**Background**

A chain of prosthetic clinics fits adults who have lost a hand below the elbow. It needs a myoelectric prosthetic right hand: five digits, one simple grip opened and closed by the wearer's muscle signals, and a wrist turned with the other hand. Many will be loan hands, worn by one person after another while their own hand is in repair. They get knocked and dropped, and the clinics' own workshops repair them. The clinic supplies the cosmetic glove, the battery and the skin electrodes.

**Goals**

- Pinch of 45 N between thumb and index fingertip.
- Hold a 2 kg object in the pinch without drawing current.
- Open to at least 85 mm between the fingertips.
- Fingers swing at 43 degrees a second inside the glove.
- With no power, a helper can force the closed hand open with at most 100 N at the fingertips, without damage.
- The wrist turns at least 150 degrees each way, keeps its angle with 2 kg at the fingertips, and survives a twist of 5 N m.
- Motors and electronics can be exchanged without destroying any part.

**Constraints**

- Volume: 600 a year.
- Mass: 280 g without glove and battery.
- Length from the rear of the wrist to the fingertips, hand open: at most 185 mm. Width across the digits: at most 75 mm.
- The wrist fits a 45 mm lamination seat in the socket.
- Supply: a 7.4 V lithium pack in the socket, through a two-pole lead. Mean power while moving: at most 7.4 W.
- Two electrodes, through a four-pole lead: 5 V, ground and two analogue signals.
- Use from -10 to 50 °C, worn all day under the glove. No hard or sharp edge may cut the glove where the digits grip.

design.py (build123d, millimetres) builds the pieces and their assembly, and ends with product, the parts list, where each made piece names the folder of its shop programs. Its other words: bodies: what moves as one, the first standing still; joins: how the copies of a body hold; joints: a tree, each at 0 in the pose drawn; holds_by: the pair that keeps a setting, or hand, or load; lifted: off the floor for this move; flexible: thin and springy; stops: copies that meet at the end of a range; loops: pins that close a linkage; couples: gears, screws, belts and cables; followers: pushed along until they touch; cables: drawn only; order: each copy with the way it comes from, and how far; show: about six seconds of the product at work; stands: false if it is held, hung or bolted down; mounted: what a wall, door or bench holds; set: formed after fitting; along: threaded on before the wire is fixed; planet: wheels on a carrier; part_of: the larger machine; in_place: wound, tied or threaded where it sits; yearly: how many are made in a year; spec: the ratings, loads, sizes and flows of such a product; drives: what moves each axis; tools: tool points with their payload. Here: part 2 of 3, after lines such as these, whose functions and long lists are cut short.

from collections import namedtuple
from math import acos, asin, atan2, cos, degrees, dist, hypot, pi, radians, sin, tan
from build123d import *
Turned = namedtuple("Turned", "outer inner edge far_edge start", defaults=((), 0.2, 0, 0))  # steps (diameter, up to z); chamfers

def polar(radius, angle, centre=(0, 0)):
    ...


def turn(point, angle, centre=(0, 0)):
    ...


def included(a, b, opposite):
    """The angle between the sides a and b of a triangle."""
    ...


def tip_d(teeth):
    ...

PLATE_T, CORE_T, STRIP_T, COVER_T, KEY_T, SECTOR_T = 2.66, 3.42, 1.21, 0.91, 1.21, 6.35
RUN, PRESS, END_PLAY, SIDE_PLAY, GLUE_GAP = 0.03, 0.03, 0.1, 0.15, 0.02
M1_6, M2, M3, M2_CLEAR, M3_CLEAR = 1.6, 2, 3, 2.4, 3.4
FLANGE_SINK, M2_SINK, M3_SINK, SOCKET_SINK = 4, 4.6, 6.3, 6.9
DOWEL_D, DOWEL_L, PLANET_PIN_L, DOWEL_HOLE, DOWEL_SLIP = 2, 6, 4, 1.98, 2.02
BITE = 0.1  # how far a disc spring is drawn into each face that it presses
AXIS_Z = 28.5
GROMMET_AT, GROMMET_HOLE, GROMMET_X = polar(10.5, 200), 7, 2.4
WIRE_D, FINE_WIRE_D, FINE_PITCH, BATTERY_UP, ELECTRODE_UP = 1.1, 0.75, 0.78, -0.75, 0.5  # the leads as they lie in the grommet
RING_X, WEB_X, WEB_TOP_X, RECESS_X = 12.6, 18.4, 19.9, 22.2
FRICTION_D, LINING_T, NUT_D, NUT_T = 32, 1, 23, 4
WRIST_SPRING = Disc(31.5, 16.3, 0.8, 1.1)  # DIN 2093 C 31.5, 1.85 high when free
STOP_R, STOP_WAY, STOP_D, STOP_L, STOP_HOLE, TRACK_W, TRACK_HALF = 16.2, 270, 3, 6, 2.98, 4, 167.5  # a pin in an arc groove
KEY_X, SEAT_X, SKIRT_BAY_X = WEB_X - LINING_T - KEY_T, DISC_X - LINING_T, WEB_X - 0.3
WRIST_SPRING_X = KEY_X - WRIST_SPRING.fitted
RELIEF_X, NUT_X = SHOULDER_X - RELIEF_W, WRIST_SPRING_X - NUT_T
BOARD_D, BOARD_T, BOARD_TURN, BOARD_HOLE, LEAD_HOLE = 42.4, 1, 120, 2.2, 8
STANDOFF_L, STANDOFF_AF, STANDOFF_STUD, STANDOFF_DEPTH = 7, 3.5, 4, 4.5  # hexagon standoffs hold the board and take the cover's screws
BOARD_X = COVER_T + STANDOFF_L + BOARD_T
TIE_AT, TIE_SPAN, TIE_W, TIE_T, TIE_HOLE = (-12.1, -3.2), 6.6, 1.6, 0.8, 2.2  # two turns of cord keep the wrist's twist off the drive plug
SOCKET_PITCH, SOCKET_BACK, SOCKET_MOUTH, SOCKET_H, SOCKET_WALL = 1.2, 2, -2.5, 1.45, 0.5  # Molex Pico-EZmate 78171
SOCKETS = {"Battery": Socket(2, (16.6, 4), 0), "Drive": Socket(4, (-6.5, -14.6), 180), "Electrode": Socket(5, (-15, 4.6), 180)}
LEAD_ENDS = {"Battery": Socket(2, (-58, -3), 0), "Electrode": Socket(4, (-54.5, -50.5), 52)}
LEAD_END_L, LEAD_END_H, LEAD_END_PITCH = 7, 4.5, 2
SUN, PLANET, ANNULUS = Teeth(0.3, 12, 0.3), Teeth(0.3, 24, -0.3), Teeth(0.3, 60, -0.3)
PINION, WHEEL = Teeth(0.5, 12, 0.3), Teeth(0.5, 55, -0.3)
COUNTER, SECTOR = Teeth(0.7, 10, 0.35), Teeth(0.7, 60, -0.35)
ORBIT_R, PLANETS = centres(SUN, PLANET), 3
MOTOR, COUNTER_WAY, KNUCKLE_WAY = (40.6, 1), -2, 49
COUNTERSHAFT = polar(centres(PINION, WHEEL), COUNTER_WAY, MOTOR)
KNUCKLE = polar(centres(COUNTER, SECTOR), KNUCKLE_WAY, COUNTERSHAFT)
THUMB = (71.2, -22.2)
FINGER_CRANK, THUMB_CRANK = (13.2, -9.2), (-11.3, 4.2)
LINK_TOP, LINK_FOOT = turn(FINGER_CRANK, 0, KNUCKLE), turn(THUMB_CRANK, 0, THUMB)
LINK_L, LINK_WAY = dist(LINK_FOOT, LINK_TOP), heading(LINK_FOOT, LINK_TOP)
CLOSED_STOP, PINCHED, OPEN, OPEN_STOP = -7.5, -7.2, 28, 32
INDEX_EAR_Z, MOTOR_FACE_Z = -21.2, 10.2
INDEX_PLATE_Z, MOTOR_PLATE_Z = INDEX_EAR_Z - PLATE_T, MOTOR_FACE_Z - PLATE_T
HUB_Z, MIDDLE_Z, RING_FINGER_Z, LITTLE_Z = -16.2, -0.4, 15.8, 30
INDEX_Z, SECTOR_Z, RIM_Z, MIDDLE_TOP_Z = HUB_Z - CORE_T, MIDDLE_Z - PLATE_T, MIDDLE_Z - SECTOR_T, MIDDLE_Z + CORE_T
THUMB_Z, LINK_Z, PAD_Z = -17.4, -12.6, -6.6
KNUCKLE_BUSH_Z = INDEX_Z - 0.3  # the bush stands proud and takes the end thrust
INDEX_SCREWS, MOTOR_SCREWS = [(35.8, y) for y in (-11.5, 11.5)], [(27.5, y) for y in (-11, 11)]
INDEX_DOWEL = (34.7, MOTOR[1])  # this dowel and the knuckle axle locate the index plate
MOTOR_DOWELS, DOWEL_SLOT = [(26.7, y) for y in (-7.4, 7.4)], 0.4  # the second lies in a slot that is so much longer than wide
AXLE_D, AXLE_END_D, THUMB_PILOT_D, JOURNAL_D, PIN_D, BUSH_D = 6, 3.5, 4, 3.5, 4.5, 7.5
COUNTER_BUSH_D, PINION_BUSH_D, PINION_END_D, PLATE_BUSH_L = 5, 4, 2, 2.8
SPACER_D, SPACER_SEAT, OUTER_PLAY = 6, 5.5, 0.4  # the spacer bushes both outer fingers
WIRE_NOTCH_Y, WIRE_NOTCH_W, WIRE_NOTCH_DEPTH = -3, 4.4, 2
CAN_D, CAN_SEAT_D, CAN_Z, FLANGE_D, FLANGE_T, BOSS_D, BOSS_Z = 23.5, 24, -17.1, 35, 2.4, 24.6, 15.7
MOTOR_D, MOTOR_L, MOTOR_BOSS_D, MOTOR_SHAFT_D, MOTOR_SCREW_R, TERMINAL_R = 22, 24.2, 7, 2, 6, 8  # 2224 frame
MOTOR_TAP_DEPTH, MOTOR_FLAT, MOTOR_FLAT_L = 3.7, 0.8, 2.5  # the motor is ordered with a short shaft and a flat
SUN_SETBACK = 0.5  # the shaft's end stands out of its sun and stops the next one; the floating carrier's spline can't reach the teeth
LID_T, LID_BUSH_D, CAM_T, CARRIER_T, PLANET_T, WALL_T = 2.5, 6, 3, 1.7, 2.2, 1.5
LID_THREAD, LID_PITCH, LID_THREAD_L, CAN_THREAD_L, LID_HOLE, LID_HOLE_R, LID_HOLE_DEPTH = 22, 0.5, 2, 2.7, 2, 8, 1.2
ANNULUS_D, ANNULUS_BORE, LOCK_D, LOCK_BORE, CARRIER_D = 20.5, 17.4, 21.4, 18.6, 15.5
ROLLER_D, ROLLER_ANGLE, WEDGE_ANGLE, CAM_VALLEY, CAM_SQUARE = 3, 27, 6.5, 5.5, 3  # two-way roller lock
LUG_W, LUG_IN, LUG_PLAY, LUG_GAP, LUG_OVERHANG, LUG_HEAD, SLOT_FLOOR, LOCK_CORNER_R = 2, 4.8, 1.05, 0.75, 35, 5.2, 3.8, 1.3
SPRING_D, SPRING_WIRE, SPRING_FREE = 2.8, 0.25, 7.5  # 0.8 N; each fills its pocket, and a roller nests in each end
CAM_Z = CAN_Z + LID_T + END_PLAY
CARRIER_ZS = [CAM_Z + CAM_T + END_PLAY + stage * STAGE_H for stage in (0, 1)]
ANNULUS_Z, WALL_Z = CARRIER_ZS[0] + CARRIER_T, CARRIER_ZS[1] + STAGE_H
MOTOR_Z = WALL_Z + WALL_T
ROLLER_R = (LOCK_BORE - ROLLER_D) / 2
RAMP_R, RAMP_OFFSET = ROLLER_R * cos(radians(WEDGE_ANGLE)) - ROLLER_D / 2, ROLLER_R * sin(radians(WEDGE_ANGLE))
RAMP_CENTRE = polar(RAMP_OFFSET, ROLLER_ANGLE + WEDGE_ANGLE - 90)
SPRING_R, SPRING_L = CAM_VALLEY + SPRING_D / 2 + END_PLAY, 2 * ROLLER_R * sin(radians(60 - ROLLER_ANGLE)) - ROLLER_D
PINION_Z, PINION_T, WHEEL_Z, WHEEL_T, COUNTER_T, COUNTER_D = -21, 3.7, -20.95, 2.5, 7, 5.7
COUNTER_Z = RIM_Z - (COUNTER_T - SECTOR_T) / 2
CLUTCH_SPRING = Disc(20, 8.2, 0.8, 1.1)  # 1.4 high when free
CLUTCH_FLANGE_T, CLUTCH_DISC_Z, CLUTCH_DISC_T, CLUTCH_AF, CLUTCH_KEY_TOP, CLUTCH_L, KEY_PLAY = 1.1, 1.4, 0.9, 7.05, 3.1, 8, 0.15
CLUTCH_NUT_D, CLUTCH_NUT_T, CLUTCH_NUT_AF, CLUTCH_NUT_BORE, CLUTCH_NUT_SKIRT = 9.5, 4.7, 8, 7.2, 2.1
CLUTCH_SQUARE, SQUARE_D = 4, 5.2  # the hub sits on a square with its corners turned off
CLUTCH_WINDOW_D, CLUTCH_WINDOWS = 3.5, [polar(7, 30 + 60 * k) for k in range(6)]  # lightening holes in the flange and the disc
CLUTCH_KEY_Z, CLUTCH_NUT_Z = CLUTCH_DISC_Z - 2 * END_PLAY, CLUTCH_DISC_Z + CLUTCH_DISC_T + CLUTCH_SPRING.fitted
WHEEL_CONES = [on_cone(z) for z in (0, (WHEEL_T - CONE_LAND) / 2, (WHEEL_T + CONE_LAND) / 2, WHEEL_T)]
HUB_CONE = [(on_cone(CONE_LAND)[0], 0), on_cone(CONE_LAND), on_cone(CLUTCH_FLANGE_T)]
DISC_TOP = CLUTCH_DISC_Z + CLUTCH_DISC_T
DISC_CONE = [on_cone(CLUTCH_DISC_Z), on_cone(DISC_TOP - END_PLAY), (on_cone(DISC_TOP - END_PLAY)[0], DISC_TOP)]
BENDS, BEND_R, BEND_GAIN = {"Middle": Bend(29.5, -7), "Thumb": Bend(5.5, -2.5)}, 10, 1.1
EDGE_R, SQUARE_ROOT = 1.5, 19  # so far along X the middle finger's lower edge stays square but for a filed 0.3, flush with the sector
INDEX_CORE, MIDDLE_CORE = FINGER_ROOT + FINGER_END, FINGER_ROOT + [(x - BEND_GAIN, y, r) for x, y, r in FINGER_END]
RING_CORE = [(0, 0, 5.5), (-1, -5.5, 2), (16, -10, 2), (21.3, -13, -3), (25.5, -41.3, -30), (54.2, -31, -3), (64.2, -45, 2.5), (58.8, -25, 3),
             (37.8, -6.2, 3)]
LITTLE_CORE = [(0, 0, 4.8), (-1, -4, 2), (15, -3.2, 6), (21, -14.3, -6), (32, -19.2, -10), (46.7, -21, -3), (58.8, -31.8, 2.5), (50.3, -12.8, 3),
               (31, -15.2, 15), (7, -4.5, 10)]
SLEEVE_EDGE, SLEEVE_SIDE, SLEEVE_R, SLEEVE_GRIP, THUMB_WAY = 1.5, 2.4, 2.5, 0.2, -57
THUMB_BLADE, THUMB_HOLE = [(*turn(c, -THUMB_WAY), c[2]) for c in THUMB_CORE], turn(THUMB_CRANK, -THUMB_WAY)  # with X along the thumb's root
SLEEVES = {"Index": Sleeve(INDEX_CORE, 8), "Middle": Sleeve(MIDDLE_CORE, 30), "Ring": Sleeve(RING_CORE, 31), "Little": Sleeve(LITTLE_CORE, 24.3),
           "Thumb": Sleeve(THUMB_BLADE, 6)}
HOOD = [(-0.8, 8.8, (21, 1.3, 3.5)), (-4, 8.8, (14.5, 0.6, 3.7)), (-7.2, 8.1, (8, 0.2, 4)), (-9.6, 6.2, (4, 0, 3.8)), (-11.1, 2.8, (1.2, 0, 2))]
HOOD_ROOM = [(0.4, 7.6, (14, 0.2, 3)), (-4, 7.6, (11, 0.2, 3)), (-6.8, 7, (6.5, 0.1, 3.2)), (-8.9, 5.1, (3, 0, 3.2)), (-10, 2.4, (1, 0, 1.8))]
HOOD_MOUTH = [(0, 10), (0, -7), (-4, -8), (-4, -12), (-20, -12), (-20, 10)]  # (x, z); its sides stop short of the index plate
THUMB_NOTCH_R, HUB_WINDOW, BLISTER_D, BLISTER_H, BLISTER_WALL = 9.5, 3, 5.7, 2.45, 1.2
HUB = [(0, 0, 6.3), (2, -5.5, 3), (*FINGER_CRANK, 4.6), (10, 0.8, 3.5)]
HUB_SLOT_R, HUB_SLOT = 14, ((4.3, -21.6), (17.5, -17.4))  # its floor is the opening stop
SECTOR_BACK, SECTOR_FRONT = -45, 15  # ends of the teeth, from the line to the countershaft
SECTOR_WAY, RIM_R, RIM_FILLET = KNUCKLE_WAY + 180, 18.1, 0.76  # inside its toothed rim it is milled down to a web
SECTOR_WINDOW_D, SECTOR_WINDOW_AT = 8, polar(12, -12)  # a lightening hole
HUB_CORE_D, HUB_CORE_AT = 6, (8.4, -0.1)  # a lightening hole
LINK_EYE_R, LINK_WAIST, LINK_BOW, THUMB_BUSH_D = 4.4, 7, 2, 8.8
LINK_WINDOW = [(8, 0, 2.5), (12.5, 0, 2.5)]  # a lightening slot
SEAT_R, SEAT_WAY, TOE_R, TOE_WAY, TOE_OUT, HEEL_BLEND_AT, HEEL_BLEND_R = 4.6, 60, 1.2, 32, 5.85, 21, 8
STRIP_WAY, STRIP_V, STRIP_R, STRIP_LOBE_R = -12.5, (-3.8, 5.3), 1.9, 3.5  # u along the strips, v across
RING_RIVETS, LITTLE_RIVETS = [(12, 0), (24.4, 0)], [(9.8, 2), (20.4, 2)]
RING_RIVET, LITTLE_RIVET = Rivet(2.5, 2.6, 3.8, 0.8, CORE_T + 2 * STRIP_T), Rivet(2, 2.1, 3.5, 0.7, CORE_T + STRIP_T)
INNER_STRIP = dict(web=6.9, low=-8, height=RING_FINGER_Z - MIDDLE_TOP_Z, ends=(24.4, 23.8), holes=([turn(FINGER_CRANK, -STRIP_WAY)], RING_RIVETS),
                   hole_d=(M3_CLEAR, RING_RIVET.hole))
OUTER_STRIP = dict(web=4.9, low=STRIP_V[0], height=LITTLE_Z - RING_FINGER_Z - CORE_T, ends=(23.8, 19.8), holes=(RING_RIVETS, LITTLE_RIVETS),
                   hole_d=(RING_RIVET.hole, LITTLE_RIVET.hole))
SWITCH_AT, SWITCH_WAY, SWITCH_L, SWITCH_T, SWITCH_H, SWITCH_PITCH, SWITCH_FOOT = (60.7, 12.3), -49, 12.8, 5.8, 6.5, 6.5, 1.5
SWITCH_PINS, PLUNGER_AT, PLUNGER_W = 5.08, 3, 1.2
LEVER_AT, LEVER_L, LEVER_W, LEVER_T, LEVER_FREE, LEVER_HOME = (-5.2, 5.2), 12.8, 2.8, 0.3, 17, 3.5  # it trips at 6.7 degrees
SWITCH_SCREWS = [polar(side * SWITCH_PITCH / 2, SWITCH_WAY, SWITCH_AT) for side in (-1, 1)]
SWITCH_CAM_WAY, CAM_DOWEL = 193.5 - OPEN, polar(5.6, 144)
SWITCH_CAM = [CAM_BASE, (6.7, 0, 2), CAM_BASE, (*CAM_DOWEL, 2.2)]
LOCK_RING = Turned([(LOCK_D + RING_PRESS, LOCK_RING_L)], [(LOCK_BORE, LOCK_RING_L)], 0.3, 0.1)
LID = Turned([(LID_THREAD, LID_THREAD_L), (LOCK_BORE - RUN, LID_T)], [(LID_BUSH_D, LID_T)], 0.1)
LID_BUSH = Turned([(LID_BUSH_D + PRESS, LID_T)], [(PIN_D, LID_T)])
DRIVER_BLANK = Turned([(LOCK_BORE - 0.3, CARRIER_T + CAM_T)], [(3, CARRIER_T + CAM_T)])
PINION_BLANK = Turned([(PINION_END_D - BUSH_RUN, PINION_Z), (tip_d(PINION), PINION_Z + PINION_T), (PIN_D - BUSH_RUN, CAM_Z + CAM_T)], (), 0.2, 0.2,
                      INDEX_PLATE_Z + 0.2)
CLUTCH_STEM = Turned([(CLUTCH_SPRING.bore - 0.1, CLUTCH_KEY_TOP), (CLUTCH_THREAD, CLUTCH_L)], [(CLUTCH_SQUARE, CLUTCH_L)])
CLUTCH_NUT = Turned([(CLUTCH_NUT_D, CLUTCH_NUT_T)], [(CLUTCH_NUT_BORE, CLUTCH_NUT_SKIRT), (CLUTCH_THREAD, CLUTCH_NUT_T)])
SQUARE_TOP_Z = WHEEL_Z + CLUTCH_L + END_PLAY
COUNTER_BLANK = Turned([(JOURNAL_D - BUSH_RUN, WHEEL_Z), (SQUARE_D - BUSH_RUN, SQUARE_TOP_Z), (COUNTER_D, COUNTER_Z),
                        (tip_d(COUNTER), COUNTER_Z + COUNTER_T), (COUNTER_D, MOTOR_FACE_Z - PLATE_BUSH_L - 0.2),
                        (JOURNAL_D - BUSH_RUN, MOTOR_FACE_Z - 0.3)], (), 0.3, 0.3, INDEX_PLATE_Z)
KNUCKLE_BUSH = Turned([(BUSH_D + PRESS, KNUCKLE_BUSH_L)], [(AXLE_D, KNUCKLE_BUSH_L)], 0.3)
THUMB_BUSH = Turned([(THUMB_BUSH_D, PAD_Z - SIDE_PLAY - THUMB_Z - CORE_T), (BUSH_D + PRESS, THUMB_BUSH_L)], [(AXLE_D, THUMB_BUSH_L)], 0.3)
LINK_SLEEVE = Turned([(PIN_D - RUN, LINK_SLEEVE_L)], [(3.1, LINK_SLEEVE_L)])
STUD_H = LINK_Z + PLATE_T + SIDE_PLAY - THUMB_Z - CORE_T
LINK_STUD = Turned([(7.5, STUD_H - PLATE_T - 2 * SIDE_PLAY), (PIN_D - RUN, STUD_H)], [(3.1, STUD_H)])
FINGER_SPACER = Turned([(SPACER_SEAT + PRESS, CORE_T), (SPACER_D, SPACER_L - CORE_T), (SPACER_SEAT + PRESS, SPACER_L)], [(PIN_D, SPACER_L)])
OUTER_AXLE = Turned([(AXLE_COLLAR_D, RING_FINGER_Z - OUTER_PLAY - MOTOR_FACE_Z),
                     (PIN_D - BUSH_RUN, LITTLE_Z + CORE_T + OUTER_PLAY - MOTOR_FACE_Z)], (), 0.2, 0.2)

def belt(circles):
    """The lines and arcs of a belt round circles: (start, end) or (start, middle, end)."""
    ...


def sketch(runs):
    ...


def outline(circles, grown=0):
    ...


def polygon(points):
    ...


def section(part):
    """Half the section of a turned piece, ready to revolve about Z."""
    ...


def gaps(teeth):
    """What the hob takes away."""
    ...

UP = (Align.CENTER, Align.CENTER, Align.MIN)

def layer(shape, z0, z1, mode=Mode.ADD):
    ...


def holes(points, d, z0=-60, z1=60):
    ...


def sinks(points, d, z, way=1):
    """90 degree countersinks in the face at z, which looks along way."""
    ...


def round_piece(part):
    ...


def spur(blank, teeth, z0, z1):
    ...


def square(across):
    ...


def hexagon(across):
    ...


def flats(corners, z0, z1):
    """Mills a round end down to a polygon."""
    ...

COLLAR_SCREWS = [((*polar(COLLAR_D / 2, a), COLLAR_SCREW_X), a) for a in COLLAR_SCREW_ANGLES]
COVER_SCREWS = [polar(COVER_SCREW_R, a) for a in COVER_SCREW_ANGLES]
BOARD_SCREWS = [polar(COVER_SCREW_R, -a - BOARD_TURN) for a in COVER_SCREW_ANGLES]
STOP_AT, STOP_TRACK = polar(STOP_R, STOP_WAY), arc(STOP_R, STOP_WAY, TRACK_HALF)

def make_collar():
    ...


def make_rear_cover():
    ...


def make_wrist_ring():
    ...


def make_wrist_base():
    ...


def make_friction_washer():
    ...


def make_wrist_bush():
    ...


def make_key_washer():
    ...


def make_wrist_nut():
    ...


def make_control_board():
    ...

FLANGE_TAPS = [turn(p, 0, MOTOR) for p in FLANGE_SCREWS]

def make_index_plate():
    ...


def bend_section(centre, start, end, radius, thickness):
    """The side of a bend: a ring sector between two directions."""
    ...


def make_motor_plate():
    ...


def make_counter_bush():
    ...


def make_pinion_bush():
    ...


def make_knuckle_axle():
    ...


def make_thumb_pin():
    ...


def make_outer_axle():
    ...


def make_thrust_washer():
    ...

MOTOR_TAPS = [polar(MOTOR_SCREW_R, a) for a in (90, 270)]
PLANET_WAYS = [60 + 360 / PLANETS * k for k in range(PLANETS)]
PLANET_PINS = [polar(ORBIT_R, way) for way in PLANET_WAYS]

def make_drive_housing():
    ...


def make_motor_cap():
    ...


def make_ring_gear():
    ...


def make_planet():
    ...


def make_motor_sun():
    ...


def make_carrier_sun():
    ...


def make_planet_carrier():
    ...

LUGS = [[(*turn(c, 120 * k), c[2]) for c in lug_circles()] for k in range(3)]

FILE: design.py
def make_lock_driver():
    """The second planet carrier. Its three lugs push the rollers free and then drive the cam."""
    with BuildPart() as piece:
        revolve(section(DRIVER_BLANK), Axis.Z)
        with BuildSketch(Plane.XY.offset(CARRIER_T)):
            Circle(LOCK_BORE)
            add([outline(lug) for lug in LUGS], mode=Mode.SUBTRACT)
        extrude(amount=CAM_T, mode=Mode.SUBTRACT)
        holes(PLANET_PINS, DOWEL_HOLE)
    return piece.part


def cam_runs(stock=0, grown=0):
    """Three slots for the lugs, each between two ramps, and three flats for the springs. stock lies on the ramps; grown is a cutter's radius."""
    half, radius, root = LUG_W / 2 + LUG_PLAY, RAMP_R + stock, LOCK_CORNER_R
    horn = degrees(asin((half - RAMP_CENTRE[1]) / radius))
    foot = 60 - degrees(acos((CAM_VALLEY - turn(RAMP_CENTRE, -60)[0]) / radius))
    corners = (((SLOT_FLOOR + root, half - root), grown - root, (0, -45, -90)), (polar(radius, horn, RAMP_CENTRE), grown, (-90, horn / 2 - 45, horn)),
               (RAMP_CENTRE, radius + grown, (horn, (horn + foot) / 2, foot)), (polar(radius, foot, RAMP_CENTRE), grown, (foot, foot / 2 + 30, 60)))
    side = [tuple(polar(r, a, centre) for a in ways) for centre, r, ways in corners if r]
    lobe = [tuple((x, -y) for x, y in run[::-1]) for run in side[::-1]] + side
    arcs = [tuple(turn(p, 120 * k) for p in run) for k in range(3) for run in lobe]
    return [run for this, after in zip(arcs, [*arcs[1:], arcs[0]]) for run in (this, (this[-1], after[0])) if dist(run[0], run[-1]) > 0.001]


def make_lock_cam():
    with BuildPart() as piece:
        layer(sketch(cam_runs()), 0, CAM_T)
        layer(polygon(square(CAM_SQUARE)), 0, CAM_T, Mode.SUBTRACT)
    return piece.part


def make_lock_ring():
    return round_piece(LOCK_RING)


LID_HOLES = [polar(LID_HOLE_R, a) for a in (90, 270)]  # for a pin spanner


def make_gearbox_lid():
    with BuildPart() as piece:
        revolve(section(LID), Axis.Z)
        holes(LID_HOLES, LID_HOLE, 0, LID_HOLE_DEPTH)
    return piece.part


def make_lid_bush():
    return round_piece(LID_BUSH)


def make_output_pinion():
    with BuildPart() as piece:
        add(spur(PINION_BLANK, PINION, PINION_Z, PINION_Z + PINION_T))
        flats(square(CAM_SQUARE - RUN), CAM_Z, CAM_Z + CAM_T)
    return piece.part


# ---- Slip clutch and countershaft
SQUARE_CORNER = SQUARE_D / 2 ** 0.5 - CLUTCH_SQUARE / 2
CLUTCH_HOLE = [turn((CLUTCH_SQUARE / 2, side * SQUARE_CORNER), 90 * k) for k in range(4) for side in (-1, 1)]
CLUTCH_NUT_FLATS = [(x * CLUTCH_NUT_AF / 2, y * CLUTCH_NUT_D / 2) for x, y in ((1, 1), (-1, 1), (-1, -1), (1, -1))]


def make_gear_wheel():
    with BuildPart() as piece:
        revolve(Plane.XZ * polygon([(tip_d(WHEEL) / 2, 0), (tip_d(WHEEL) / 2, WHEEL_T), *WHEEL_CONES[::-1]]), Axis.Z)
        layer(gaps(WHEEL), 0, WHEEL_T, Mode.SUBTRACT)
    return piece.part


def make_clutch_hub():
    with BuildPart() as piece:
        revolve(Plane.XZ * polygon([(0, 0), *HUB_CONE, (0, CLUTCH_FLANGE_T)]), Axis.Z)
        revolve(section(CLUTCH_STEM), Axis.Z)
        flats(hexagon(CLUTCH_AF), CLUTCH_KEY_Z, CLUTCH_KEY_TOP)
        layer(polygon(CLUTCH_HOLE), 0, CLUTCH_L, Mode.SUBTRACT)
        holes(CLUTCH_WINDOWS, CLUTCH_WINDOW_D)
    return piece.part


def make_clutch_disc():
    with BuildPart() as piece:
        revolve(Plane.XZ * polygon([(0, CLUTCH_DISC_Z), *DISC_CONE, (0, DISC_TOP)]), Axis.Z)
        layer(polygon(hexagon(CLUTCH_AF + KEY_PLAY)), CLUTCH_DISC_Z, DISC_TOP, Mode.SUBTRACT)
        holes(CLUTCH_WINDOWS, CLUTCH_WINDOW_D)
    return piece.part


def make_clutch_nut():
    with BuildPart() as piece:
        revolve(section(CLUTCH_NUT), Axis.Z)
        flats(CLUTCH_NUT_FLATS, CLUTCH_NUT_SKIRT, CLUTCH_NUT_T)
    return piece.part


def make_countershaft():
    with BuildPart() as piece:
        add(spur(COUNTER_BLANK, COUNTER, COUNTER_Z, COUNTER_Z + COUNTER_T))
        flats(square(CLUTCH_SQUARE - RUN), WHEEL_Z, SQUARE_TOP_Z)
    return piece.part


# ---- Digits
SECTOR_PIN, SECTOR_LOBE_D = turn(FINGER_CRANK, -SECTOR_WAY), 13
MIDDLE_DOWEL = turn(CAM_DOWEL, SWITCH_CAM_WAY)


def sector_runs():
    """The blank, with +X toward the countershaft."""
    rim = [polar(tip_d(SECTOR) / 2, a) for a in (SECTOR_BACK, (SECTOR_BACK + SECTOR_FRONT) / 2, SECTOR_FRONT)]
    root = [(*turn(c, -SECTOR_WAY), c[2]) for c in (HUB[2], HUB[0])]
    return [tuple(rim), *belt([(*rim[2], 0), (*polar(tip_d(SECTOR) / 2 - 2.6, SECTOR_FRONT), -0.6), (*polar(13, 50), -4), *root, (*rim[0], 0)])[:-1]]


def make_sector():
    with BuildPart() as piece:
        layer(sketch(sector_runs()), 0, SECTOR_T)
        with BuildPart(mode=Mode.SUBTRACT) as recess:
            Cylinder(RIM_R, SECTOR_T - PLATE_T, align=UP)
            fillet(recess.edges().sort_by(Axis.Z)[-1], RIM_FILLET)
        holes([SECTOR_PIN], SECTOR_LOBE_D, 0, SECTOR_T - PLATE_T)
        layer(gaps(SECTOR), 0, SECTOR_T, Mode.SUBTRACT)
        holes([SECTOR_WINDOW_AT], SECTOR_WINDOW_D)
        holes([(0, 0)], BUSH_D)
        holes([SECTOR_PIN], PIN_D)
    return piece.part


def make_knuckle_hub():
    with BuildPart() as piece:
        layer(outline(HUB), 0, SECTOR_Z - HUB_Z)
        slot = outline([(*p, HUB_SLOT_R) for p in HUB_SLOT])
        layer(slot, LINK_Z - SIDE_PLAY - HUB_Z, LINK_Z + PLATE_T + SIDE_PLAY - HUB_Z, Mode.SUBTRACT)
        holes([HUB_CORE_AT], HUB_CORE_D)
        holes([(0, 0)], BUSH_D)
        holes([FINGER_CRANK], PIN_D)
    return piece.part


def bend_axis(bend):
    return Axis((bend.start, 0, CORE_T + BEND_R if bend.angle > 0 else -BEND_R), (0, -bend.angle, 0))


def beyond(bend):
    """Where a digit's outline stands beyond its bend."""
    centre = bend_axis(bend).position
    return Pos(centre) * Rot(0, -bend.angle, 0) * Pos(-centre)


def flat_blade(core, rounded=()):
    """A digit before it is bent, with its edges rounded at the lower face (0), the upper one (-1) or both."""
    with BuildPart() as piece:
        layer(outline(core), 0, CORE_T)
        for face in rounded:
            fillet(piece.edges().group_by(Axis.Z)[face], EDGE_R)
    return piece.part


def bent_blade(flat, bend):
    """A digit's flat root, its bend and its leaning end."""
    across = Plane.YZ.offset(bend.start)
    with BuildPart() as end:
        add(flat)
        split(bisect_by=across)
    with BuildPart() as blade:
        add(flat)
        split(bisect_by=across, keep=Keep.BOTTOM)
        revolve(blade.faces().sort_by(Axis.X)[-1], bend_axis(bend), abs(bend.angle))
        add(beyond(bend) * end.part)
    return blade.part


def dragged_finger(core, rivets, rivet):
    with BuildPart() as piece:
        add(flat_blade(core, (0, -1)))
        holes([(0, 0)], SPACER_SEAT)
        holes([turn(p, STRIP_WAY) for p in rivets], rivet.hole)
    return piece.part


def make_index_finger():
    with BuildPart() as piece:
        layer(outline(INDEX_CORE), 0, CORE_T)
        holes([(0, 0)], BUSH_D)
        holes([FINGER_CRANK], PIN_D)
    return piece.part


def make_middle_finger():
    across = Plane.YZ.offset(SQUARE_ROOT)
    with BuildPart() as root:
        add(flat_blade(MIDDLE_CORE, (-1,)))
        split(bisect_by=across, keep=Keep.BOTTOM)
    with BuildPart() as piece:
        add(bent_blade(flat_blade(MIDDLE_CORE, (0, -1)), BENDS["Middle"]))
        split(bisect_by=across)
        add(root.part)
        holes([(0, 0)], BUSH_D)
        holes([FINGER_CRANK], PIN_D)
        holes([MIDDLE_DOWEL], DOWEL_HOLE)
    return piece.part

def make_ring_finger():
    return dragged_finger(RING_CORE, RING_RIVETS, RING_RIVET)


def make_little_finger():
    return dragged_finger(LITTLE_CORE, LITTLE_RIVETS, LITTLE_RIVET)


def make_thumb():
    with BuildPart() as piece:
        add(bent_blade(flat_blade(THUMB_BLADE), BENDS["Thumb"]))
        holes([(0, 0)], BUSH_D)
        holes([THUMB_HOLE], M3_CLEAR)
        sinks([THUMB_HOLE], SOCKET_SINK, 0, -1)
    return piece.part


def bush_from_link(knuckle):
    """Where the thumb's pivot lies from the link's foot, with X along the link, at an angle of the knuckle."""
    crank = hypot(*THUMB_CRANK)
    return polar(crank, -included(LINK_L, crank, dist(turn(FINGER_CRANK, knuckle, KNUCKLE), THUMB)))


SEAT = polar(THUMB_BUSH_D / 2 - SEAT_R, SEAT_WAY, bush_from_link(CLOSED_STOP))
LINK = [(0, 0, LINK_EYE_R), (*SEAT, -SEAT_R), (*polar(TOE_OUT, TOE_WAY, SEAT), TOE_R),
        (HEEL_BLEND_AT, LINK_BOW - LINK_WAIST / 2 - HEEL_BLEND_R, -HEEL_BLEND_R), (LINK_L, 0, LINK_EYE_R),
        (LINK_L / 2, LINK_BOW + LINK_WAIST / 2 - 50, 50)]


def make_link():
    with BuildPart() as piece:
        layer(outline(LINK), 0, PLATE_T)
        holes([(0, 0), (LINK_L, 0)], PIN_D)
        layer(outline(LINK_WINDOW), 0, PLATE_T, Mode.SUBTRACT)
    return piece.part


def strip_leg(strip, leg):
    """A leg from the end of its bend to its round tip; a screw's hole gets a lobe."""
    start, (low, high), (u, v) = strip["web"] + STRIP_T + STRIP_R, STRIP_V, strip["holes"][leg][0]
    lobe = [(u, v, STRIP_LOBE_R), (u + STRIP_LOBE_R + 1.6, low - 1.5, -1.5)] if v < low else []
    return [(start, strip["low"], 0), *lobe, (strip["ends"][leg], (low + high) / 2, (high - low) / 2), (start, high, 0)]


def drag_strip(strip):
    """A U that ties one finger to the next."""
    web, height, low, high, corner = strip["web"], strip["height"], strip["low"], STRIP_V[1], STRIP_T + STRIP_R
    with BuildPart() as piece:
        for leg, (z, centre, start) in enumerate(((0, corner, 180), (height - STRIP_T, height - corner, 90))):
            layer(outline(strip_leg(strip, leg)), z, z + STRIP_T)
            holes(strip["holes"][leg], strip["hole_d"][leg], z, z + STRIP_T)
            extrude(Plane.XZ.offset(-low) * bend_section((web + corner, centre), start, start + 90, STRIP_R, STRIP_T), amount=high - low,
                    dir=(0, 1, 0))
        with Locations((web, low, corner)):
            Box(STRIP_T, high - low, height - 2 * corner, align=Align.MIN)
    return piece.part


def make_inner_strip():
    return drag_strip(INNER_STRIP)


def make_outer_strip():
    return drag_strip(OUTER_STRIP)


def make_switch_cam():
    with BuildPart() as piece:
        layer(outline(SWITCH_CAM), 0, CORE_T)
        holes([(0, 0)], BUSH_D)
        holes([CAM_DOWEL], DOWEL_SLIP)
    return piece.part


def make_knuckle_bush():
    return round_piece(KNUCKLE_BUSH)


def make_thumb_bush():
    return round_piece(THUMB_BUSH)


def make_link_sleeve():
    return round_piece(LINK_SLEEVE)


def make_link_stud():
    return round_piece(LINK_STUD)


def make_finger_spacer():
    return round_piece(FINGER_SPACER)


def hood(rows):
    with BuildPart() as shape:
        loft([Pos(0, 0, z) * outline([(0, 0, radius), end]) for z, radius, end in rows])
    return shape.part


def sleeve_room(digit):
    """What a sleeve is stretched over."""
    with BuildPart() as room:
        layer(outline(SLEEVES[digit].core, -SLEEVE_GRIP), SLEEVE_GRIP, CORE_T - SLEEVE_GRIP)
        if digit in ("Middle", "Ring", "Little"):
            fillet(room.edges().group_by(Axis.Z)[0] + room.edges().group_by(Axis.Z)[-1], EDGE_R - SLEEVE_GRIP)
        if digit == "Index":
            with Locations((*FINGER_CRANK, -BLISTER_H)):
                Cylinder(BLISTER_D / 2, BLISTER_H + 1, align=UP)
        if digit == "Thumb":
            add(hood(HOOD_ROOM))
    return room.part


def sleeve(digit):
    """A soft sock over a digit's core, open at its mouth."""
    (core, mouth), side = SLEEVES[digit], SLEEVE_SIDE
    with BuildPart() as piece:
        layer(outline(core, SLEEVE_EDGE), -side, CORE_T + side)
        fillet(piece.edges().group_by(Axis.Z)[0] + piece.edges().group_by(Axis.Z)[-1], SLEEVE_R)
        if digit == "Index":  # a blister over the screw head, and a window for the hub
            with Locations((*FINGER_CRANK, -BLISTER_H - BLISTER_WALL)):
                Cone(BLISTER_D / 2, BLISTER_D / 2 + BLISTER_WALL + 0.6, BLISTER_H + BLISTER_WALL - 0.2, align=UP)
            layer(outline(HUB, HUB_WINDOW), CORE_T - 0.5, CORE_T + side, Mode.SUBTRACT)
        split(bisect_by=Plane.YZ.offset(mouth))
        if digit == "Thumb":  # a notch round the bush, and the hood
            holes([(0, 0)], 2 * THUMB_NOTCH_R, SLEEVE_GRIP + 0.5)
            add(hood(HOOD))
            extrude(Plane.XZ * polygon(HOOD_MOUTH), amount=20, both=True, mode=Mode.SUBTRACT)
        add(sleeve_room(digit), mode=Mode.SUBTRACT)
    return piece.part


def make_index_sleeve():
    return sleeve("Index")


def make_middle_sleeve():
    return sleeve("Middle")


def make_ring_sleeve():
    return sleeve("Ring")


def make_little_sleeve():
    return sleeve("Little")


def make_thumb_sleeve():
    return sleeve("Thumb")


# ---- Bought parts
def shank(d, length, top=0):
    return [(0, -length), (0.38 * d, -length), (d / 2, 0.12 * d - length), (d / 2, top)]


def cross_recess(top, d):
    with BuildPart() as recess:
        with Locations((0, 0, top - 0.55 * d)):
            Cone(0.15 * d, 0.56 * d, 0.6 * d, align=UP)
        with BuildSketch(Plane.XY.offset(top - d)):
            Rectangle(2 * d, 0.24 * d)
            Rectangle(0.24 * d, 2 * d)
        extrude(amount=2 * d, mode=Mode.INTERSECT)
    return recess.part


def crowned_screw(d, length, head, high, rim):
    points = [*shank(d, length), (head / 2, 0), (head / 2, rim)]
    crown = (points[-1], (0.38 * head, rim + 0.62 * (high - rim)), (0.2 * head, high))
    with BuildPart() as piece:
        revolve(Plane.XZ * sketch([*zip(points, points[1:]), crown, (crown[2], (0, high)), ((0, high), points[0])]), Axis.Z)
        add(cross_recess(high, d), mode=Mode.SUBTRACT)
    return piece.part


def make_pan_screw(d, length):
    """ISO 7045."""
    return crowned_screw(d, length, *{1.6: (3.2, 1.3, 0.6), 2: (4, 1.6, 0.8), 3: (5.6, 2.4, 1.2)}[d])


def make_truss_screw(length):
    """JIS B 1111 M3."""
    return crowned_screw(M3, length, 6.9, 1.9, 0.3)


def make_sunk_screw(d, length, head, rim, drive):
    """Its cone begins under a rim, as in the standards."""
    with BuildPart() as piece:
        revolve(Plane.XZ * polygon([*shank(d, length, (d - head) / 2 - rim), (head / 2, -rim), (head / 2, 0), (0, 0)]), Axis.Z)
        if drive == "cross":
            add(cross_recess(0, d), mode=Mode.SUBTRACT)
        elif drive == "slot":
            Box(head, 0.8, 1.5, mode=Mode.SUBTRACT)
        else:
            layer(polygon(hexagon(2)), -1.3, 0, Mode.SUBTRACT)
    return piece.part


def make_standoff():
    with BuildPart() as piece:
        layer(polygon(hexagon(STANDOFF_AF)), 0, STANDOFF_L)
        revolve(Plane.XZ * polygon([*shank(M2, STANDOFF_STUD), (0, 0)]), Axis.Z)
        holes([(0, 0)], M2, STANDOFF_L - STANDOFF_DEPTH, STANDOFF_L)
    return piece.part


def make_tie_cord():
    """Two turns, knotted round the board and the four wires on it."""
    inside, high = TIE_SPAN - TIE_T, BOARD_T + WIRE_D + 0.2
    with BuildPart() as piece:
        with BuildSketch(Plane.XZ):
            with Locations((0, high / 2 - BOARD_T)):
                RectangleRounded(inside + 2 * TIE_T, high + 2 * TIE_T, TIE_T)
                Rectangle(inside, high, mode=Mode.SUBTRACT)
        extrude(amount=TIE_W / 2, both=True)
        with Locations((-TIE_SPAN / 2, 0, high - BOARD_T + 1.3)):  # the knot
            Sphere(1.3)
    return piece.part


def make_nut():
    """ISO 4032 M3."""
    with BuildPart() as piece:
        revolve(section(Turned([(6.4, 2.4)], (), 0.4, 0.4)), Axis.Z)
        flats(hexagon(5.5), 0, 2.4)
        holes([(0, 0)], M3)
    return piece.part


def make_washer(bore, outside, thickness):
    return round_piece(Turned([(outside, thickness)], [(bore, thickness)], 0))


def make_disc_spring(disc):
    """Drawn as squeezed, with its inner edge on z = 0, and a little into both of the faces that it presses."""
    low, high = -BITE, disc.fitted + BITE
    side = [(disc.bore / 2, low), (disc.outside / 2, high - disc.thickness), (disc.outside / 2, high), (disc.bore / 2, low + disc.thickness)]
    with BuildPart() as piece:
        revolve(Plane.XZ * polygon(side), Axis.Z)
    return piece.part


def make_dowel(d, length):
    return round_piece(Turned([(d, length)], (), d / 10, d / 10))


def make_rivet(rivet):
    with BuildPart() as piece:
        revolve(section(Turned([(rivet.head, -rivet.grip), (rivet.d, 0), (rivet.head, rivet.high)], (), 0, 0, -rivet.grip - rivet.high)), Axis.Z)
        fillet(piece.edges().group_by(Axis.Z)[0] + piece.edges().group_by(Axis.Z)[-1], rivet.high / 2)
    return piece.part


def make_grommet():
    """It comes moulded on both leads, and so takes a pull off their plugs."""
    leads = [(side * SOCKET_PITCH / 2, BATTERY_UP, WIRE_D / 2) for side in (-1, 1)]
    leads += [(side * 1.5 * FINE_PITCH, ELECTRODE_UP, FINE_WIRE_D / 2) for side in (1, -1)]
    with BuildPart() as piece:
        revolve(section(Turned([(12, 0), (GROMMET_HOLE, COVER_T), (10, GROMMET_X)], (), 0, 0, -2.2)), Axis.Z)
        fillet(piece.edges().group_by(Axis.Z)[0], 1.8)
        layer(outline(leads), -3, GROMMET_X, Mode.SUBTRACT)
    return piece.part


def make_motor_stator():
    with BuildPart() as piece:
        revolve(section(Turned([(MOTOR_BOSS_D - RUN, 0), (MOTOR_D, MOTOR_L)],
                               [(MOTOR_SHAFT_D + 0.04, MOTOR_TAP_DEPTH), (19.4, MOTOR_L - 4), (MOTOR_SHAFT_D + 0.04, MOTOR_L)],
                               0.3, 0.3, -1)), Axis.Z)
        holes(MOTOR_TAPS, M2, 0, MOTOR_TAP_DEPTH)
        with Locations(*[(0, side * TERMINAL_R, MOTOR_L) for side in (-1, 1)]):
            Box(0.4, 1.5, 1.4, align=UP)
    return piece.part


def make_motor_rotor():
    shaft_end = CARRIER_ZS[1] + CARRIER_T + END_PLAY - MOTOR_Z
    with BuildPart() as piece:
        revolve(section(Turned([(MOTOR_SHAFT_D, 4), (18.6, MOTOR_L - 4.5), (MOTOR_SHAFT_D, MOTOR_L - 1)], (), 0.2, 0.2, shaft_end)), Axis.Z)
        with Locations((MOTOR_FLAT + 1, 0, shaft_end)):
            Box(2, 2, MOTOR_FLAT_L, align=UP, mode=Mode.SUBTRACT)
    return piece.part


def make_switch_body():
    with BuildPart() as piece:
        with Locations((0, SWITCH_H / 2 - SWITCH_FOOT)):
            Box(SWITCH_L, SWITCH_H, SWITCH_T, align=UP)
        with Locations(*[(k * SWITCH_PINS, -SWITCH_FOOT - 1.5, SWITCH_T / 2) for k in (-1, 0, 1)]):
            Box(0.9, 3, 0.4)
        with Locations((LEVER_AT[0] + PLUNGER_AT, LEVER_AT[1], SWITCH_T / 2)):
            Box(PLUNGER_W + 0.9, 4, 3, mode=Mode.SUBTRACT)
        holes([LEVER_AT], 1.05, (SWITCH_T - LEVER_W) / 2 - 0.05, (SWITCH_T + LEVER_W) / 2 + 0.05)
        holes([(side * SWITCH_PITCH / 2, 0) for side in (-1, 1)], 2.1)
    return piece.part


def make_switch_lever():
    """The lever with the plunger under it, about its hinge."""
    with BuildPart() as piece:
        Cylinder(0.5, LEVER_W)
        with Locations((LEVER_L / 2, 0)):
            Box(LEVER_L, LEVER_T, LEVER_W)
        with Locations((PLUNGER_AT, -0.8)):
            Box(PLUNGER_W, 1.6, LEVER_W)
    return piece.part


def plug_outline(ways, tight=0):
    """A T whose tongue keys the plug and carries the wires out."""
    neck, back, shoulder = ways * SOCKET_PITCH / 2, SOCKET_BACK - SOCKET_WALL + tight, SOCKET_MOUTH + SOCKET_WALL - tight
    wide = neck + 0.4 + tight
    half = [(neck, SOCKET_MOUTH), (neck, shoulder), (wide, shoulder), (wide, back)]
    return polygon(half + [(-x, y) for x, y in half[::-1]])


def make_socket(ways):
    with BuildPart() as piece:
        with Locations((0, (SOCKET_BACK + SOCKET_MOUTH) / 2)):
            Box(ways * SOCKET_PITCH + 1.8, SOCKET_BACK - SOCKET_MOUTH, SOCKET_H, align=UP)
        layer(plug_outline(ways), 0.3, SOCKET_H, Mode.SUBTRACT)
    return piece.part


def make_plug(ways):
    with BuildPart() as piece:
        layer(plug_outline(ways, 0.02), 0.3, SOCKET_H + 0.3)
    return piece.part


def make_lead_end(ways):
    with BuildPart() as piece:
        with Locations((-LEAD_END_L / 2, 0)):
            Box(LEAD_END_L, LEAD_END_PITCH * ways + 1.8, LEAD_END_H, align=UP)
        with Locations((2.5 - LEAD_END_L, 0, LEAD_END_H)):  # key
            Box(5, 1.2, 0.7, align=UP)
        with Locations(*[(-LEAD_END_L, (k - (ways - 1) / 2) * LEAD_END_PITCH, LEAD_END_H / 2) for k in range(ways)]):
            Box(6, 0.9, 0.9, mode=Mode.SUBTRACT)
    return piece.part


# ---- Where the pieces stand
def point(xy, z):
    return (xy[0], xy[1], AXIS_Z + z)


def at(xy, z, angle=0, flipped=False):
    return Pos(point(xy, z)) * Rot(0, 0, angle) * Rot(180 * flipped, 0, 0)


def wrist(x=0, yz=(0, 0), flipped=False):
    return Pos(0, 0, AXIS_Z) * Location(Plane.YZ) * Pos(*yz, x) * Rot(180 * flipped, 0, 0)


BOARD = wrist(BOARD_X, flipped=True) * Rot(0, 0, BOARD_TURN)
SWITCH = at(SWITCH_AT, MOTOR_PLATE_Z - SWITCH_T, SWITCH_WAY)
LEVER = SWITCH * Pos(*LEVER_AT, SWITCH_T / 2) * Rot(0, 0, LEVER_FREE)
MIDDLE, THUMB_ROOT = at(KNUCKLE, MIDDLE_Z), at(THUMB, THUMB_Z, THUMB_WAY)


def on_board(name):
    return BOARD * Pos(*SOCKETS[name].at, BOARD_T) * Rot(0, 0, SOCKETS[name].angle)


def on_floor(name):
    return Pos(LEAD_ENDS[name].at) * Rot(0, 0, LEAD_ENDS[name].angle)


def meshed(driver, angle, way, follower):
    """The angle at which a gear meshes with one that stands at an angle and sees it along a way."""
    return way + 180 + (180 - driver.count * (angle - way)) / follower.count


def planet_angle(way):
    return way * (1 - ANNULUS.count / PLANET.count)


def sun_angle(carrier):
    return meshed(PLANET, planet_angle(carrier + PLANET_WAYS[0]), carrier + PLANET_WAYS[0] + 180, SUN) % (360 / SUN.count)


COUNTER_ANGLE = meshed(SECTOR, SECTOR_WAY, SECTOR_WAY, COUNTER)
OUTPUT_ANGLE = meshed(WHEEL, COUNTER_ANGLE, COUNTER_WAY + 180, PINION) % 30
CARRIER_ANGLE = sun_angle(OUTPUT_ANGLE)
ROTOR_ANGLE = sun_angle(CARRIER_ANGLE)
PLANET_SPOTS = [(polar(ORBIT_R, angle + way, MOTOR), z, planet_angle(angle + way))
                for z, angle in zip(CARRIER_ZS, (OUTPUT_ANGLE, CARRIER_ANGLE)) for way in PLANET_WAYS]

if __name__ == "__main__":
    pan_m3, pan_m2, switch_screw = make_pan_screw(3, 6), make_pan_screw(2, 4), make_pan_screw(1.6, 8)
    collar_screw, motor_screw, sunk_m2 = make_truss_screw(5), make_sunk_screw(2, 4, 3.8, 0.3, "cross"), make_sunk_screw(2, 5, 3.8, 0.3, "cross")
    dowel, planet_pin, roller = make_dowel(DOWEL_D, DOWEL_L), make_dowel(DOWEL_D, PLANET_PIN_L), make_dowel(ROLLER_D, CAM_T)
    planet, counter_bush, nut, washer = make_planet(), make_counter_bush(), make_nut(), make_washer(3.2, 7, 0.5)
    ring_rivet, little_rivet = make_rivet(RING_RIVET), make_rivet(LITTLE_RIVET)
    spring = make_washer(SPRING_D - 2 * SPRING_WIRE, SPRING_D, SPRING_L)
    lock, clutch, standoff = at(MOTOR, CAM_Z, OUTPUT_ANGLE), at(COUNTERSHAFT, WHEEL_Z, COUNTER_ANGLE), make_standoff()
    assembly = Compound(children=[
        wrist() * make_collar(),  # Collar-1
        wrist() * make_rear_cover(),  # Rear cover-1
        wrist(0, GROMMET_AT) * make_grommet(),  # Grommet-1
        wrist() * make_wrist_ring(),  # Wrist ring-1
        *[wrist() * Location(Plane(mouth, z_dir=polar(1, way))) * collar_screw for mouth, way in COLLAR_SCREWS],  # Collar screw
        *[wrist(0, p, True) * pan_m2 for p in COVER_SCREWS],  # Cover screw
        *[BOARD * Pos(*p, BOARD_T) * standoff for p in BOARD_SCREWS],  # Standoff
        BOARD * make_control_board(),  # Control board-1
        BOARD * Pos(*TIE_AT, BOARD_T) * make_tie_cord(),  # Tie cord-1
        on_board("Battery") * make_socket(SOCKETS["Battery"].ways),  # Battery socket-1
        on_board("Battery") * make_plug(SOCKETS["Battery"].ways),  # Battery plug-1
        on_board("Drive") * make_socket(SOCKETS["Drive"].ways),  # Drive socket-1
        on_board("Drive") * make_plug(SOCKETS["Drive"].ways),  # Drive plug-1
        on_board("Electrode") * make_socket(SOCKETS["Electrode"].ways),  # Electrode socket-1
        on_board("Electrode") * make_plug(SOCKETS["Electrode"].ways),  # Electrode plug-1
        on_floor("Battery") * make_lead_end(LEAD_ENDS["Battery"].ways),  # Battery lead plug-1
        on_floor("Electrode") * make_lead_end(LEAD_ENDS["Electrode"].ways),  # Electrode lead plug-1
        wrist(WEB_TOP_X + 0.2, STOP_AT) * make_dowel(STOP_D, STOP_L),  # Stop pin-1
        wrist(SEAT_X) * make_friction_washer(),  # Friction washer-1
        wrist(WEB_X - LINING_T) * make_wrist_bush(),  # Wrist bush-1
        wrist(KEY_X) * make_key_washer(),  # Key washer-1
        wrist(WRIST_SPRING_X) * make_disc_spring(WRIST_SPRING),  # Disc spring-1
        wrist(NUT_X) * make_wrist_nut(),  # Wrist nut-1
        wrist() * make_wrist_base(),  # Wrist base-1
        at((0, 0), INDEX_PLATE_Z) * make_index_plate(),  # Index plate-1
        at((0, 0), MOTOR_PLATE_Z) * make_motor_plate(),  # Motor plate-1
        *[at(p, MOTOR_FACE_Z) * pan_m3 for p in MOTOR_SCREWS],  # Frame screw
        *[at(p, INDEX_PLATE_Z, 0, True) * pan_m3 for p in INDEX_SCREWS],  # Frame screw
        *[at(p, MOTOR_FACE_Z - DOWEL_L - 0.2) * dowel for p in MOTOR_DOWELS],  # Dowel
        at(INDEX_DOWEL, INDEX_PLATE_Z) * dowel,  # Dowel-3
        at(COUNTERSHAFT, INDEX_PLATE_Z + PLATE_BUSH_L, 0, True) * counter_bush,  # Counter bush-1
        at(COUNTERSHAFT, MOTOR_FACE_Z - PLATE_BUSH_L) * counter_bush,  # Counter bush-2
        at(MOTOR, INDEX_EAR_Z, 0, True) * make_pinion_bush(),  # Pinion bush-1
        SWITCH * make_switch_body(),  # Limit switch-1
        LEVER * make_switch_lever(),  # Switch lever-1
        *[at(p, MOTOR_PLATE_Z - SWITCH_T, 0, True) * switch_screw for p in SWITCH_SCREWS],  # Switch screw
        at(MOTOR, 0) * make_drive_housing(),  # Drive housing-1
        *[at(p, MOTOR_FACE_Z + FLANGE_T + 0.2) * sunk_m2 for p in FLANGE_TAPS],  # Drive screw
        *[at(turn(p, 0, MOTOR), WALL_Z + 0.1, 0, True) * motor_screw for p in MOTOR_TAPS],  # Motor screw
        at(MOTOR, MOTOR_Z) * make_motor_stator(),  # Motor stator-1
        at(MOTOR, MOTOR_Z, ROTOR_ANGLE) * make_motor_rotor(),  # Motor rotor-1
        at(MOTOR, BOSS_Z, 10) * make_motor_cap(),  # Motor cap-1
        at(MOTOR, ANNULUS_Z) * make_ring_gear(),  # Ring gear-1
        at(MOTOR, CARRIER_ZS[1] + CARRIER_T + END_PLAY + SUN_SETBACK, ROTOR_ANGLE) * make_motor_sun(),  # Motor sun-1
        at(MOTOR, CARRIER_ZS[1], CARRIER_ANGLE) * make_planet_carrier(),  # Planet carrier-1
        at(MOTOR, CARRIER_ZS[0] + CARRIER_T + END_PLAY, CARRIER_ANGLE) * make_carrier_sun(),  # Carrier sun-1
        *[at(p, z + CARRIER_T + END_PLAY, angle) * planet for p, z, angle in PLANET_SPOTS],  # Planet
        *[at(p, z) * planet_pin for p, z, _ in PLANET_SPOTS],  # Planet pin
        at(MOTOR, ANNULUS_Z, OUTPUT_ANGLE, True) * make_lock_driver(),  # Lock driver-1
        lock * make_lock_cam(),  # Lock cam-1
        *[lock * Pos(polar(ROLLER_R, 120 * k + side * ROLLER_ANGLE)) * roller for k in range(3) for side in (-1, 1)],  # Lock roller
        *[lock * Rot(0, 0, 60 + 120 * k) * Pos(SPRING_R, SPRING_L / 2, CAM_T / 2) * Rot(90, 0, 0) * spring for k in range(3)],  # Lock spring
        at(MOTOR, CAN_Z + LID_THREAD_L) * make_lock_ring(),  # Lock ring-1
        at(MOTOR, CAN_Z) * make_gearbox_lid(),  # Gearbox lid-1
        at(MOTOR, CAN_Z) * make_lid_bush(),  # Lid bush-1
        at(MOTOR, 0, OUTPUT_ANGLE) * make_output_pinion(),  # Output pinion-1
        clutch * make_gear_wheel(),  # Gear wheel-1
        clutch * make_clutch_hub(),  # Clutch hub-1
        clutch * make_clutch_disc(),  # Clutch disc-1
        clutch * Pos(0, 0, CLUTCH_NUT_Z) * Rot(180, 0, 0) * make_disc_spring(CLUTCH_SPRING),  # Clutch spring-1
        clutch * Pos(0, 0, CLUTCH_NUT_Z) * make_clutch_nut(),  # Clutch nut-1
        at(COUNTERSHAFT, 0, COUNTER_ANGLE) * make_countershaft(),  # Countershaft-1
        at(KNUCKLE, INDEX_PLATE_Z) * make_knuckle_axle(),  # Knuckle axle-1
        at(KNUCKLE, MOTOR_FACE_Z, 20) * make_outer_axle(),  # Outer axle-1
        at(KNUCKLE, MOTOR_FACE_Z + OUTER_AXLE.outer[-1][1]) * pan_m3,  # Frame screw-5
        at(KNUCKLE, INDEX_EAR_Z) * make_thrust_washer(),  # Thrust washer-1
        at(KNUCKLE, KNUCKLE_BUSH_Z) * make_knuckle_bush(),  # Knuckle bush-1
        at(KNUCKLE, INDEX_Z) * make_index_finger(),  # Index finger-1
        at(KNUCKLE, HUB_Z) * make_knuckle_hub(),  # Knuckle hub-1
        at(KNUCKLE, RIM_Z, SECTOR_WAY) * make_sector(),  # Sector-1
        MIDDLE * make_middle_finger(),  # Middle finger-1
        at(KNUCKLE, MIDDLE_TOP_Z, SWITCH_CAM_WAY) * make_switch_cam(),  # Switch cam-1
        at(turn(MIDDLE_DOWEL, 0, KNUCKLE), MIDDLE_TOP_Z - DOWEL_L / 2) * dowel,  # Dowel-4
        at(KNUCKLE, MIDDLE_TOP_Z, STRIP_WAY) * make_inner_strip(),  # Inner strip-1
        at(KNUCKLE, RING_FINGER_Z) * make_ring_finger(),  # Ring finger-1
        at(KNUCKLE, RING_FINGER_Z + CORE_T, STRIP_WAY) * make_outer_strip(),  # Outer strip-1
        at(KNUCKLE, RING_FINGER_Z) * make_finger_spacer(),  # Finger spacer-1
        at(KNUCKLE, LITTLE_Z) * make_little_finger(),  # Little finger-1
        *[at(turn(p, STRIP_WAY, KNUCKLE), RING_FINGER_Z + CORE_T + STRIP_T) * ring_rivet for p in RING_RIVETS],  # Long rivet
        *[at(turn(p, STRIP_WAY, KNUCKLE), LITTLE_Z + CORE_T) * little_rivet for p in LITTLE_RIVETS],  # Short rivet
        at(LINK_TOP, INDEX_Z) * make_link_sleeve(),  # Link sleeve-1
        at(LINK_TOP, INDEX_Z, 0, True) * make_pan_screw(3, 28),  # Finger screw-1
        at(LINK_TOP, MIDDLE_TOP_Z + STRIP_T) * washer,  # Washer-1
        at(LINK_TOP, MIDDLE_TOP_Z + STRIP_T + 0.5) * nut,  # Nut-1
        at(LINK_FOOT, LINK_Z, LINK_WAY) * make_link(),  # Link-1
        THUMB_ROOT * make_thumb(),  # Thumb-1
        at(THUMB, PAD_Z - SIDE_PLAY, 0, True) * make_thumb_bush(),  # Thumb bush-1
        at(THUMB, INDEX_PLATE_Z) * make_thumb_pin(),  # Thumb pin-1
        at(THUMB, PAD_Z + PLATE_T, 25) * make_sunk_screw(3, 8, 5.5, 0.4, "slot"),  # Thumb screw-1
        at(LINK_FOOT, THUMB_Z + CORE_T) * make_link_stud(),  # Link stud-1
        at(LINK_FOOT, THUMB_Z + 0.1, 0, True) * make_sunk_screw(3, 12, 6.5, 0.1, "socket"),  # Link screw-1
        at(LINK_FOOT, THUMB_Z + CORE_T + STUD_H) * washer,  # Washer-2
        at(LINK_FOOT, THUMB_Z + CORE_T + STUD_H + 0.5) * nut,  # Nut-2
        at(KNUCKLE, INDEX_Z) * make_index_sleeve(),  # Index sleeve-1
        MIDDLE * beyond(BENDS["Middle"]) * make_middle_sleeve(),  # Middle sleeve-1
        at(KNUCKLE, RING_FINGER_Z) * make_ring_sleeve(),  # Ring sleeve-1
        at(KNUCKLE, LITTLE_Z) * make_little_sleeve(),  # Little sleeve-1

        THUMB_ROOT * beyond(BENDS["Thumb"]) * make_thumb_sleeve(),  # Thumb sleeve-1
    ])


# ---- Wiring; points are (x, y, level from the wrist axis)
def over_board(u, v, height):
    y, z = turn((u, v), BOARD_TURN)
    return (BOARD_X - BOARD_T - height, y, -z)


def mouth(name, out=0):
    """Where the wires leave a plug on the board."""
    return over_board(*turn((0, SOCKET_MOUTH - out), SOCKETS[name].angle, SOCKETS[name].at), 1.1)


def lead_end(name, out=0):
    return (*polar(out, LEAD_ENDS[name].angle, LEAD_ENDS[name].at), LEAD_END_H / 2 - AXIS_Z)


def in_grommet(x, up):
    return (x, GROMMET_AT[0], GROMMET_AT[1] + up)


def headings(points):
    points = [Vector(p) for p in points]
    return [((b - p).normalized() + (p - a).normalized()).normalized() if 0 < k < len(points) - 1 else (b - a).normalized()
            for k, (a, p, b) in enumerate(zip(points[:1] + points, points, points[1:] + points[-1:]))]


def strand(points, offset, twist=0, side=(0, 1, 0)):
    """One wire of a bundle that follows points: it starts offset along side, and twists so many degrees a point."""
    side, wire = Vector(side), []
    for k, (p, way) in enumerate(zip(points, headings(points))):
        side = (side - way * side.dot(way)).normalized().rotate(Axis((0, 0, 0), way), twist * (k > 0))
        wire.append(tuple(Vector(p) + side * offset))
    return wire


def dense(points, step):
    line = Edge.make_spline([Vector(p) for p in points])
    count = round(line.length / step)
    return [tuple(line.position_at(k / count)) for k in range(count + 1)]


def from_plug(name, offset):
    """One wire's loop of slack over the board, from its pin, which lies offset along the plug's row."""
    row = (0, *polar(1, -SOCKETS[name].angle - BOARD_TURN))
    return strand([mouth(name), mouth(name, 1.5), *[over_board(*p) for p in LOOPS[name]]], offset, side=row)


def cable(d, finish, **legs):
    spots = [(body, p) for body, points in legs.items() for p in points]
    return {"d": d, "finish": finish, "through": [[body, point(p[:2], p[2]), tuple(way)]
                                                  for (body, p), way in zip(spots, headings([p for _, p in spots]))]}


WIRE_SLEEVE_D, UNDER_CAP_Z = 3.5, MOTOR_Z + MOTOR_L + 0.85
LOOPS = {  # points over the board; the leads' loops let the cover be held aside while their plugs go in
    "Drive": [(-8.2, -8, 1.7), (-11.2, -5.9, 1.3), (*TIE_AT, 0.7), (-11.7, 0.2, 1.5), (-9.2, 2.9, 2.8), (-5, 2.8, 3.4), (-1.7, 1, 2.9),
              (0.3, -0.2, 0.8), (0.4, -0.2, -2)],
    "Battery": [(15.9, -3, 2.4), (13, -4.4, 3.3), (10.6, -2, 3.3), (10.6, 2, 2.6), (10.3, 5, 2.7), (9, 6.2, 4.1)],
    "Electrode": [(-12.8, 10.2, 1.9), (-8, 12.2, 2.5), (-2, 12, 2.8), (3.5, 9.4, 2.8), (6.8, 7.5, 3.7)]}
MOTOR_WAY = [(31.5, -0.6, UNDER_CAP_Z), (29.3, -1, UNDER_CAP_Z), (26.6, -1.6, 21.5), (25.5, -2.3, 18), (25.5, WIRE_NOTCH_Y, 11),
             (25.5, WIRE_NOTCH_Y, 6), (24.4, -2.3, 2.9), (21.5, -0.9, 1.5), (16.5, 0.7, 1)]
MOTOR_TAILS = [[(MOTOR[0] - 0.2, MOTOR[1] + side * TERMINAL_R, UNDER_CAP_Z), (36.8, 0.4 + side * 6, UNDER_CAP_Z), (34.2, side * 2.3, UNDER_CAP_Z)]
               for side in (-1, 1)]
SLEEVE_WAY = [(*polar(CAN_SEAT_D / 2 + out, a, MOTOR), z) for out, a, z in ((3, 56, 4.2), (2.3, 88, 3.5), (2.2, 120, 2), (2.3, 151, 1))]
SWITCH_WAY_IN = [(25.3, 3.8, 0.3), (21.5, 1.4, -0.5), (16.5, -0.7, -0.8)]
SWITCH_TAILS = [[(*turn((pin * SWITCH_PINS, -SWITCH_FOOT - down), SWITCH_WAY, SWITCH_AT), MOTOR_PLATE_Z - SWITCH_T / 2) for pin, down in tail]
                for tail in (((0, 2.6), (-0.5, 4.2), (-1, 4.4)), ((-1, 2.6),))]  # the normally open and the common pin
BATTERY_WAY, ELECTRODE_WAY = ([in_grommet(x, up) for x in (GROMMET_X, 1.4)] for up in (BATTERY_UP, ELECTRODE_UP))
BATTERY_LEAD = [in_grommet(-2.4, BATTERY_UP), in_grommet(-3.4, -0.8), (-9, -10.5, -8), (-14.5, -10.8, -14), (-21, -9, -20), (-29, -6.5, -24.1),
                (-39, -4.2, -25.6), lead_end("Battery", 9), lead_end("Battery")]
ELECTRODE_LEAD = [in_grommet(-2.4, ELECTRODE_UP), in_grommet(-3.4, ELECTRODE_UP), (-8.5, -9.5, -4.8), (-15, -9.3, -10.5), (-22, -10.5, -15.5),
                  (-29, -13.5, -19.4), (-33.5, -20, -23), (-38, -28, -25.1), (-44, -37, -25.7), lead_end("Electrode", 5), lead_end("Electrode")]


def copies(name, first, last=None):
    return [f"{name}-{k}" for k in range(first, (last or first) + 1)]


def ones(*names):
    return [f"{name}-1" for name in names]


def made(name, material, finish, **more):
    return name, {"folder": name.lower().replace(" ", "_"), "material": material, "finish": finish, **more}


def thread(male, d, pitch, z0, z1, xy=(0, 0)):
    return {"male": male, "d": d, "pitch": pitch, "from": [*xy, z0], "to": [*xy, z1]}


def hinge(name, on, moves, xy, z=0, **more):
    return {"name": name, "type": "hinge", "on": on, "moves": moves, "at": point(xy, z), "axis": [0, 0, 1], **more}


def put(names, way, travel):
    return {"put": [names] if isinstance(names, str) else names, "from": way, "travel": travel}


ALU, ALU_SHEET, STAINLESS, STAINLESS_SHEET = "aluminium 6061-T6", "aluminium 5052-H32", "stainless steel 303", "stainless steel 304"
GEAR_STEEL = "alloy steel 42CrMo4"  # sold quenched and tempered
BRONZE, BRASS, LINING = "phosphor bronze", "brass C360", "phenolic laminate"
SATIN, BRIGHT, BLACK = "anodised aluminium", "stainless steel", "blackened steel"
MOTOR_UNIT = "coreless DC motor 2224, 6 V, 8200 rpm, 6.8 mN m rated, 14 mN m at 2 A, with suppression capacitor"
SWITCH_UNIT = "subminiature micro switch D2F with hinge lever, 30 V 0.1 A"
FRONT, REAR, ULNAR, RADIAL = [1, 0, 0], [-1, 0, 0], [0, 0, 1], [0, 0, -1]
STAGES = (("output", "output", 0), ("carrier", "carrier", PLANETS))
INDEX_TIP = point(turn(INDEX_CORE[6], 0, KNUCKLE), INDEX_Z + CORE_T / 2)
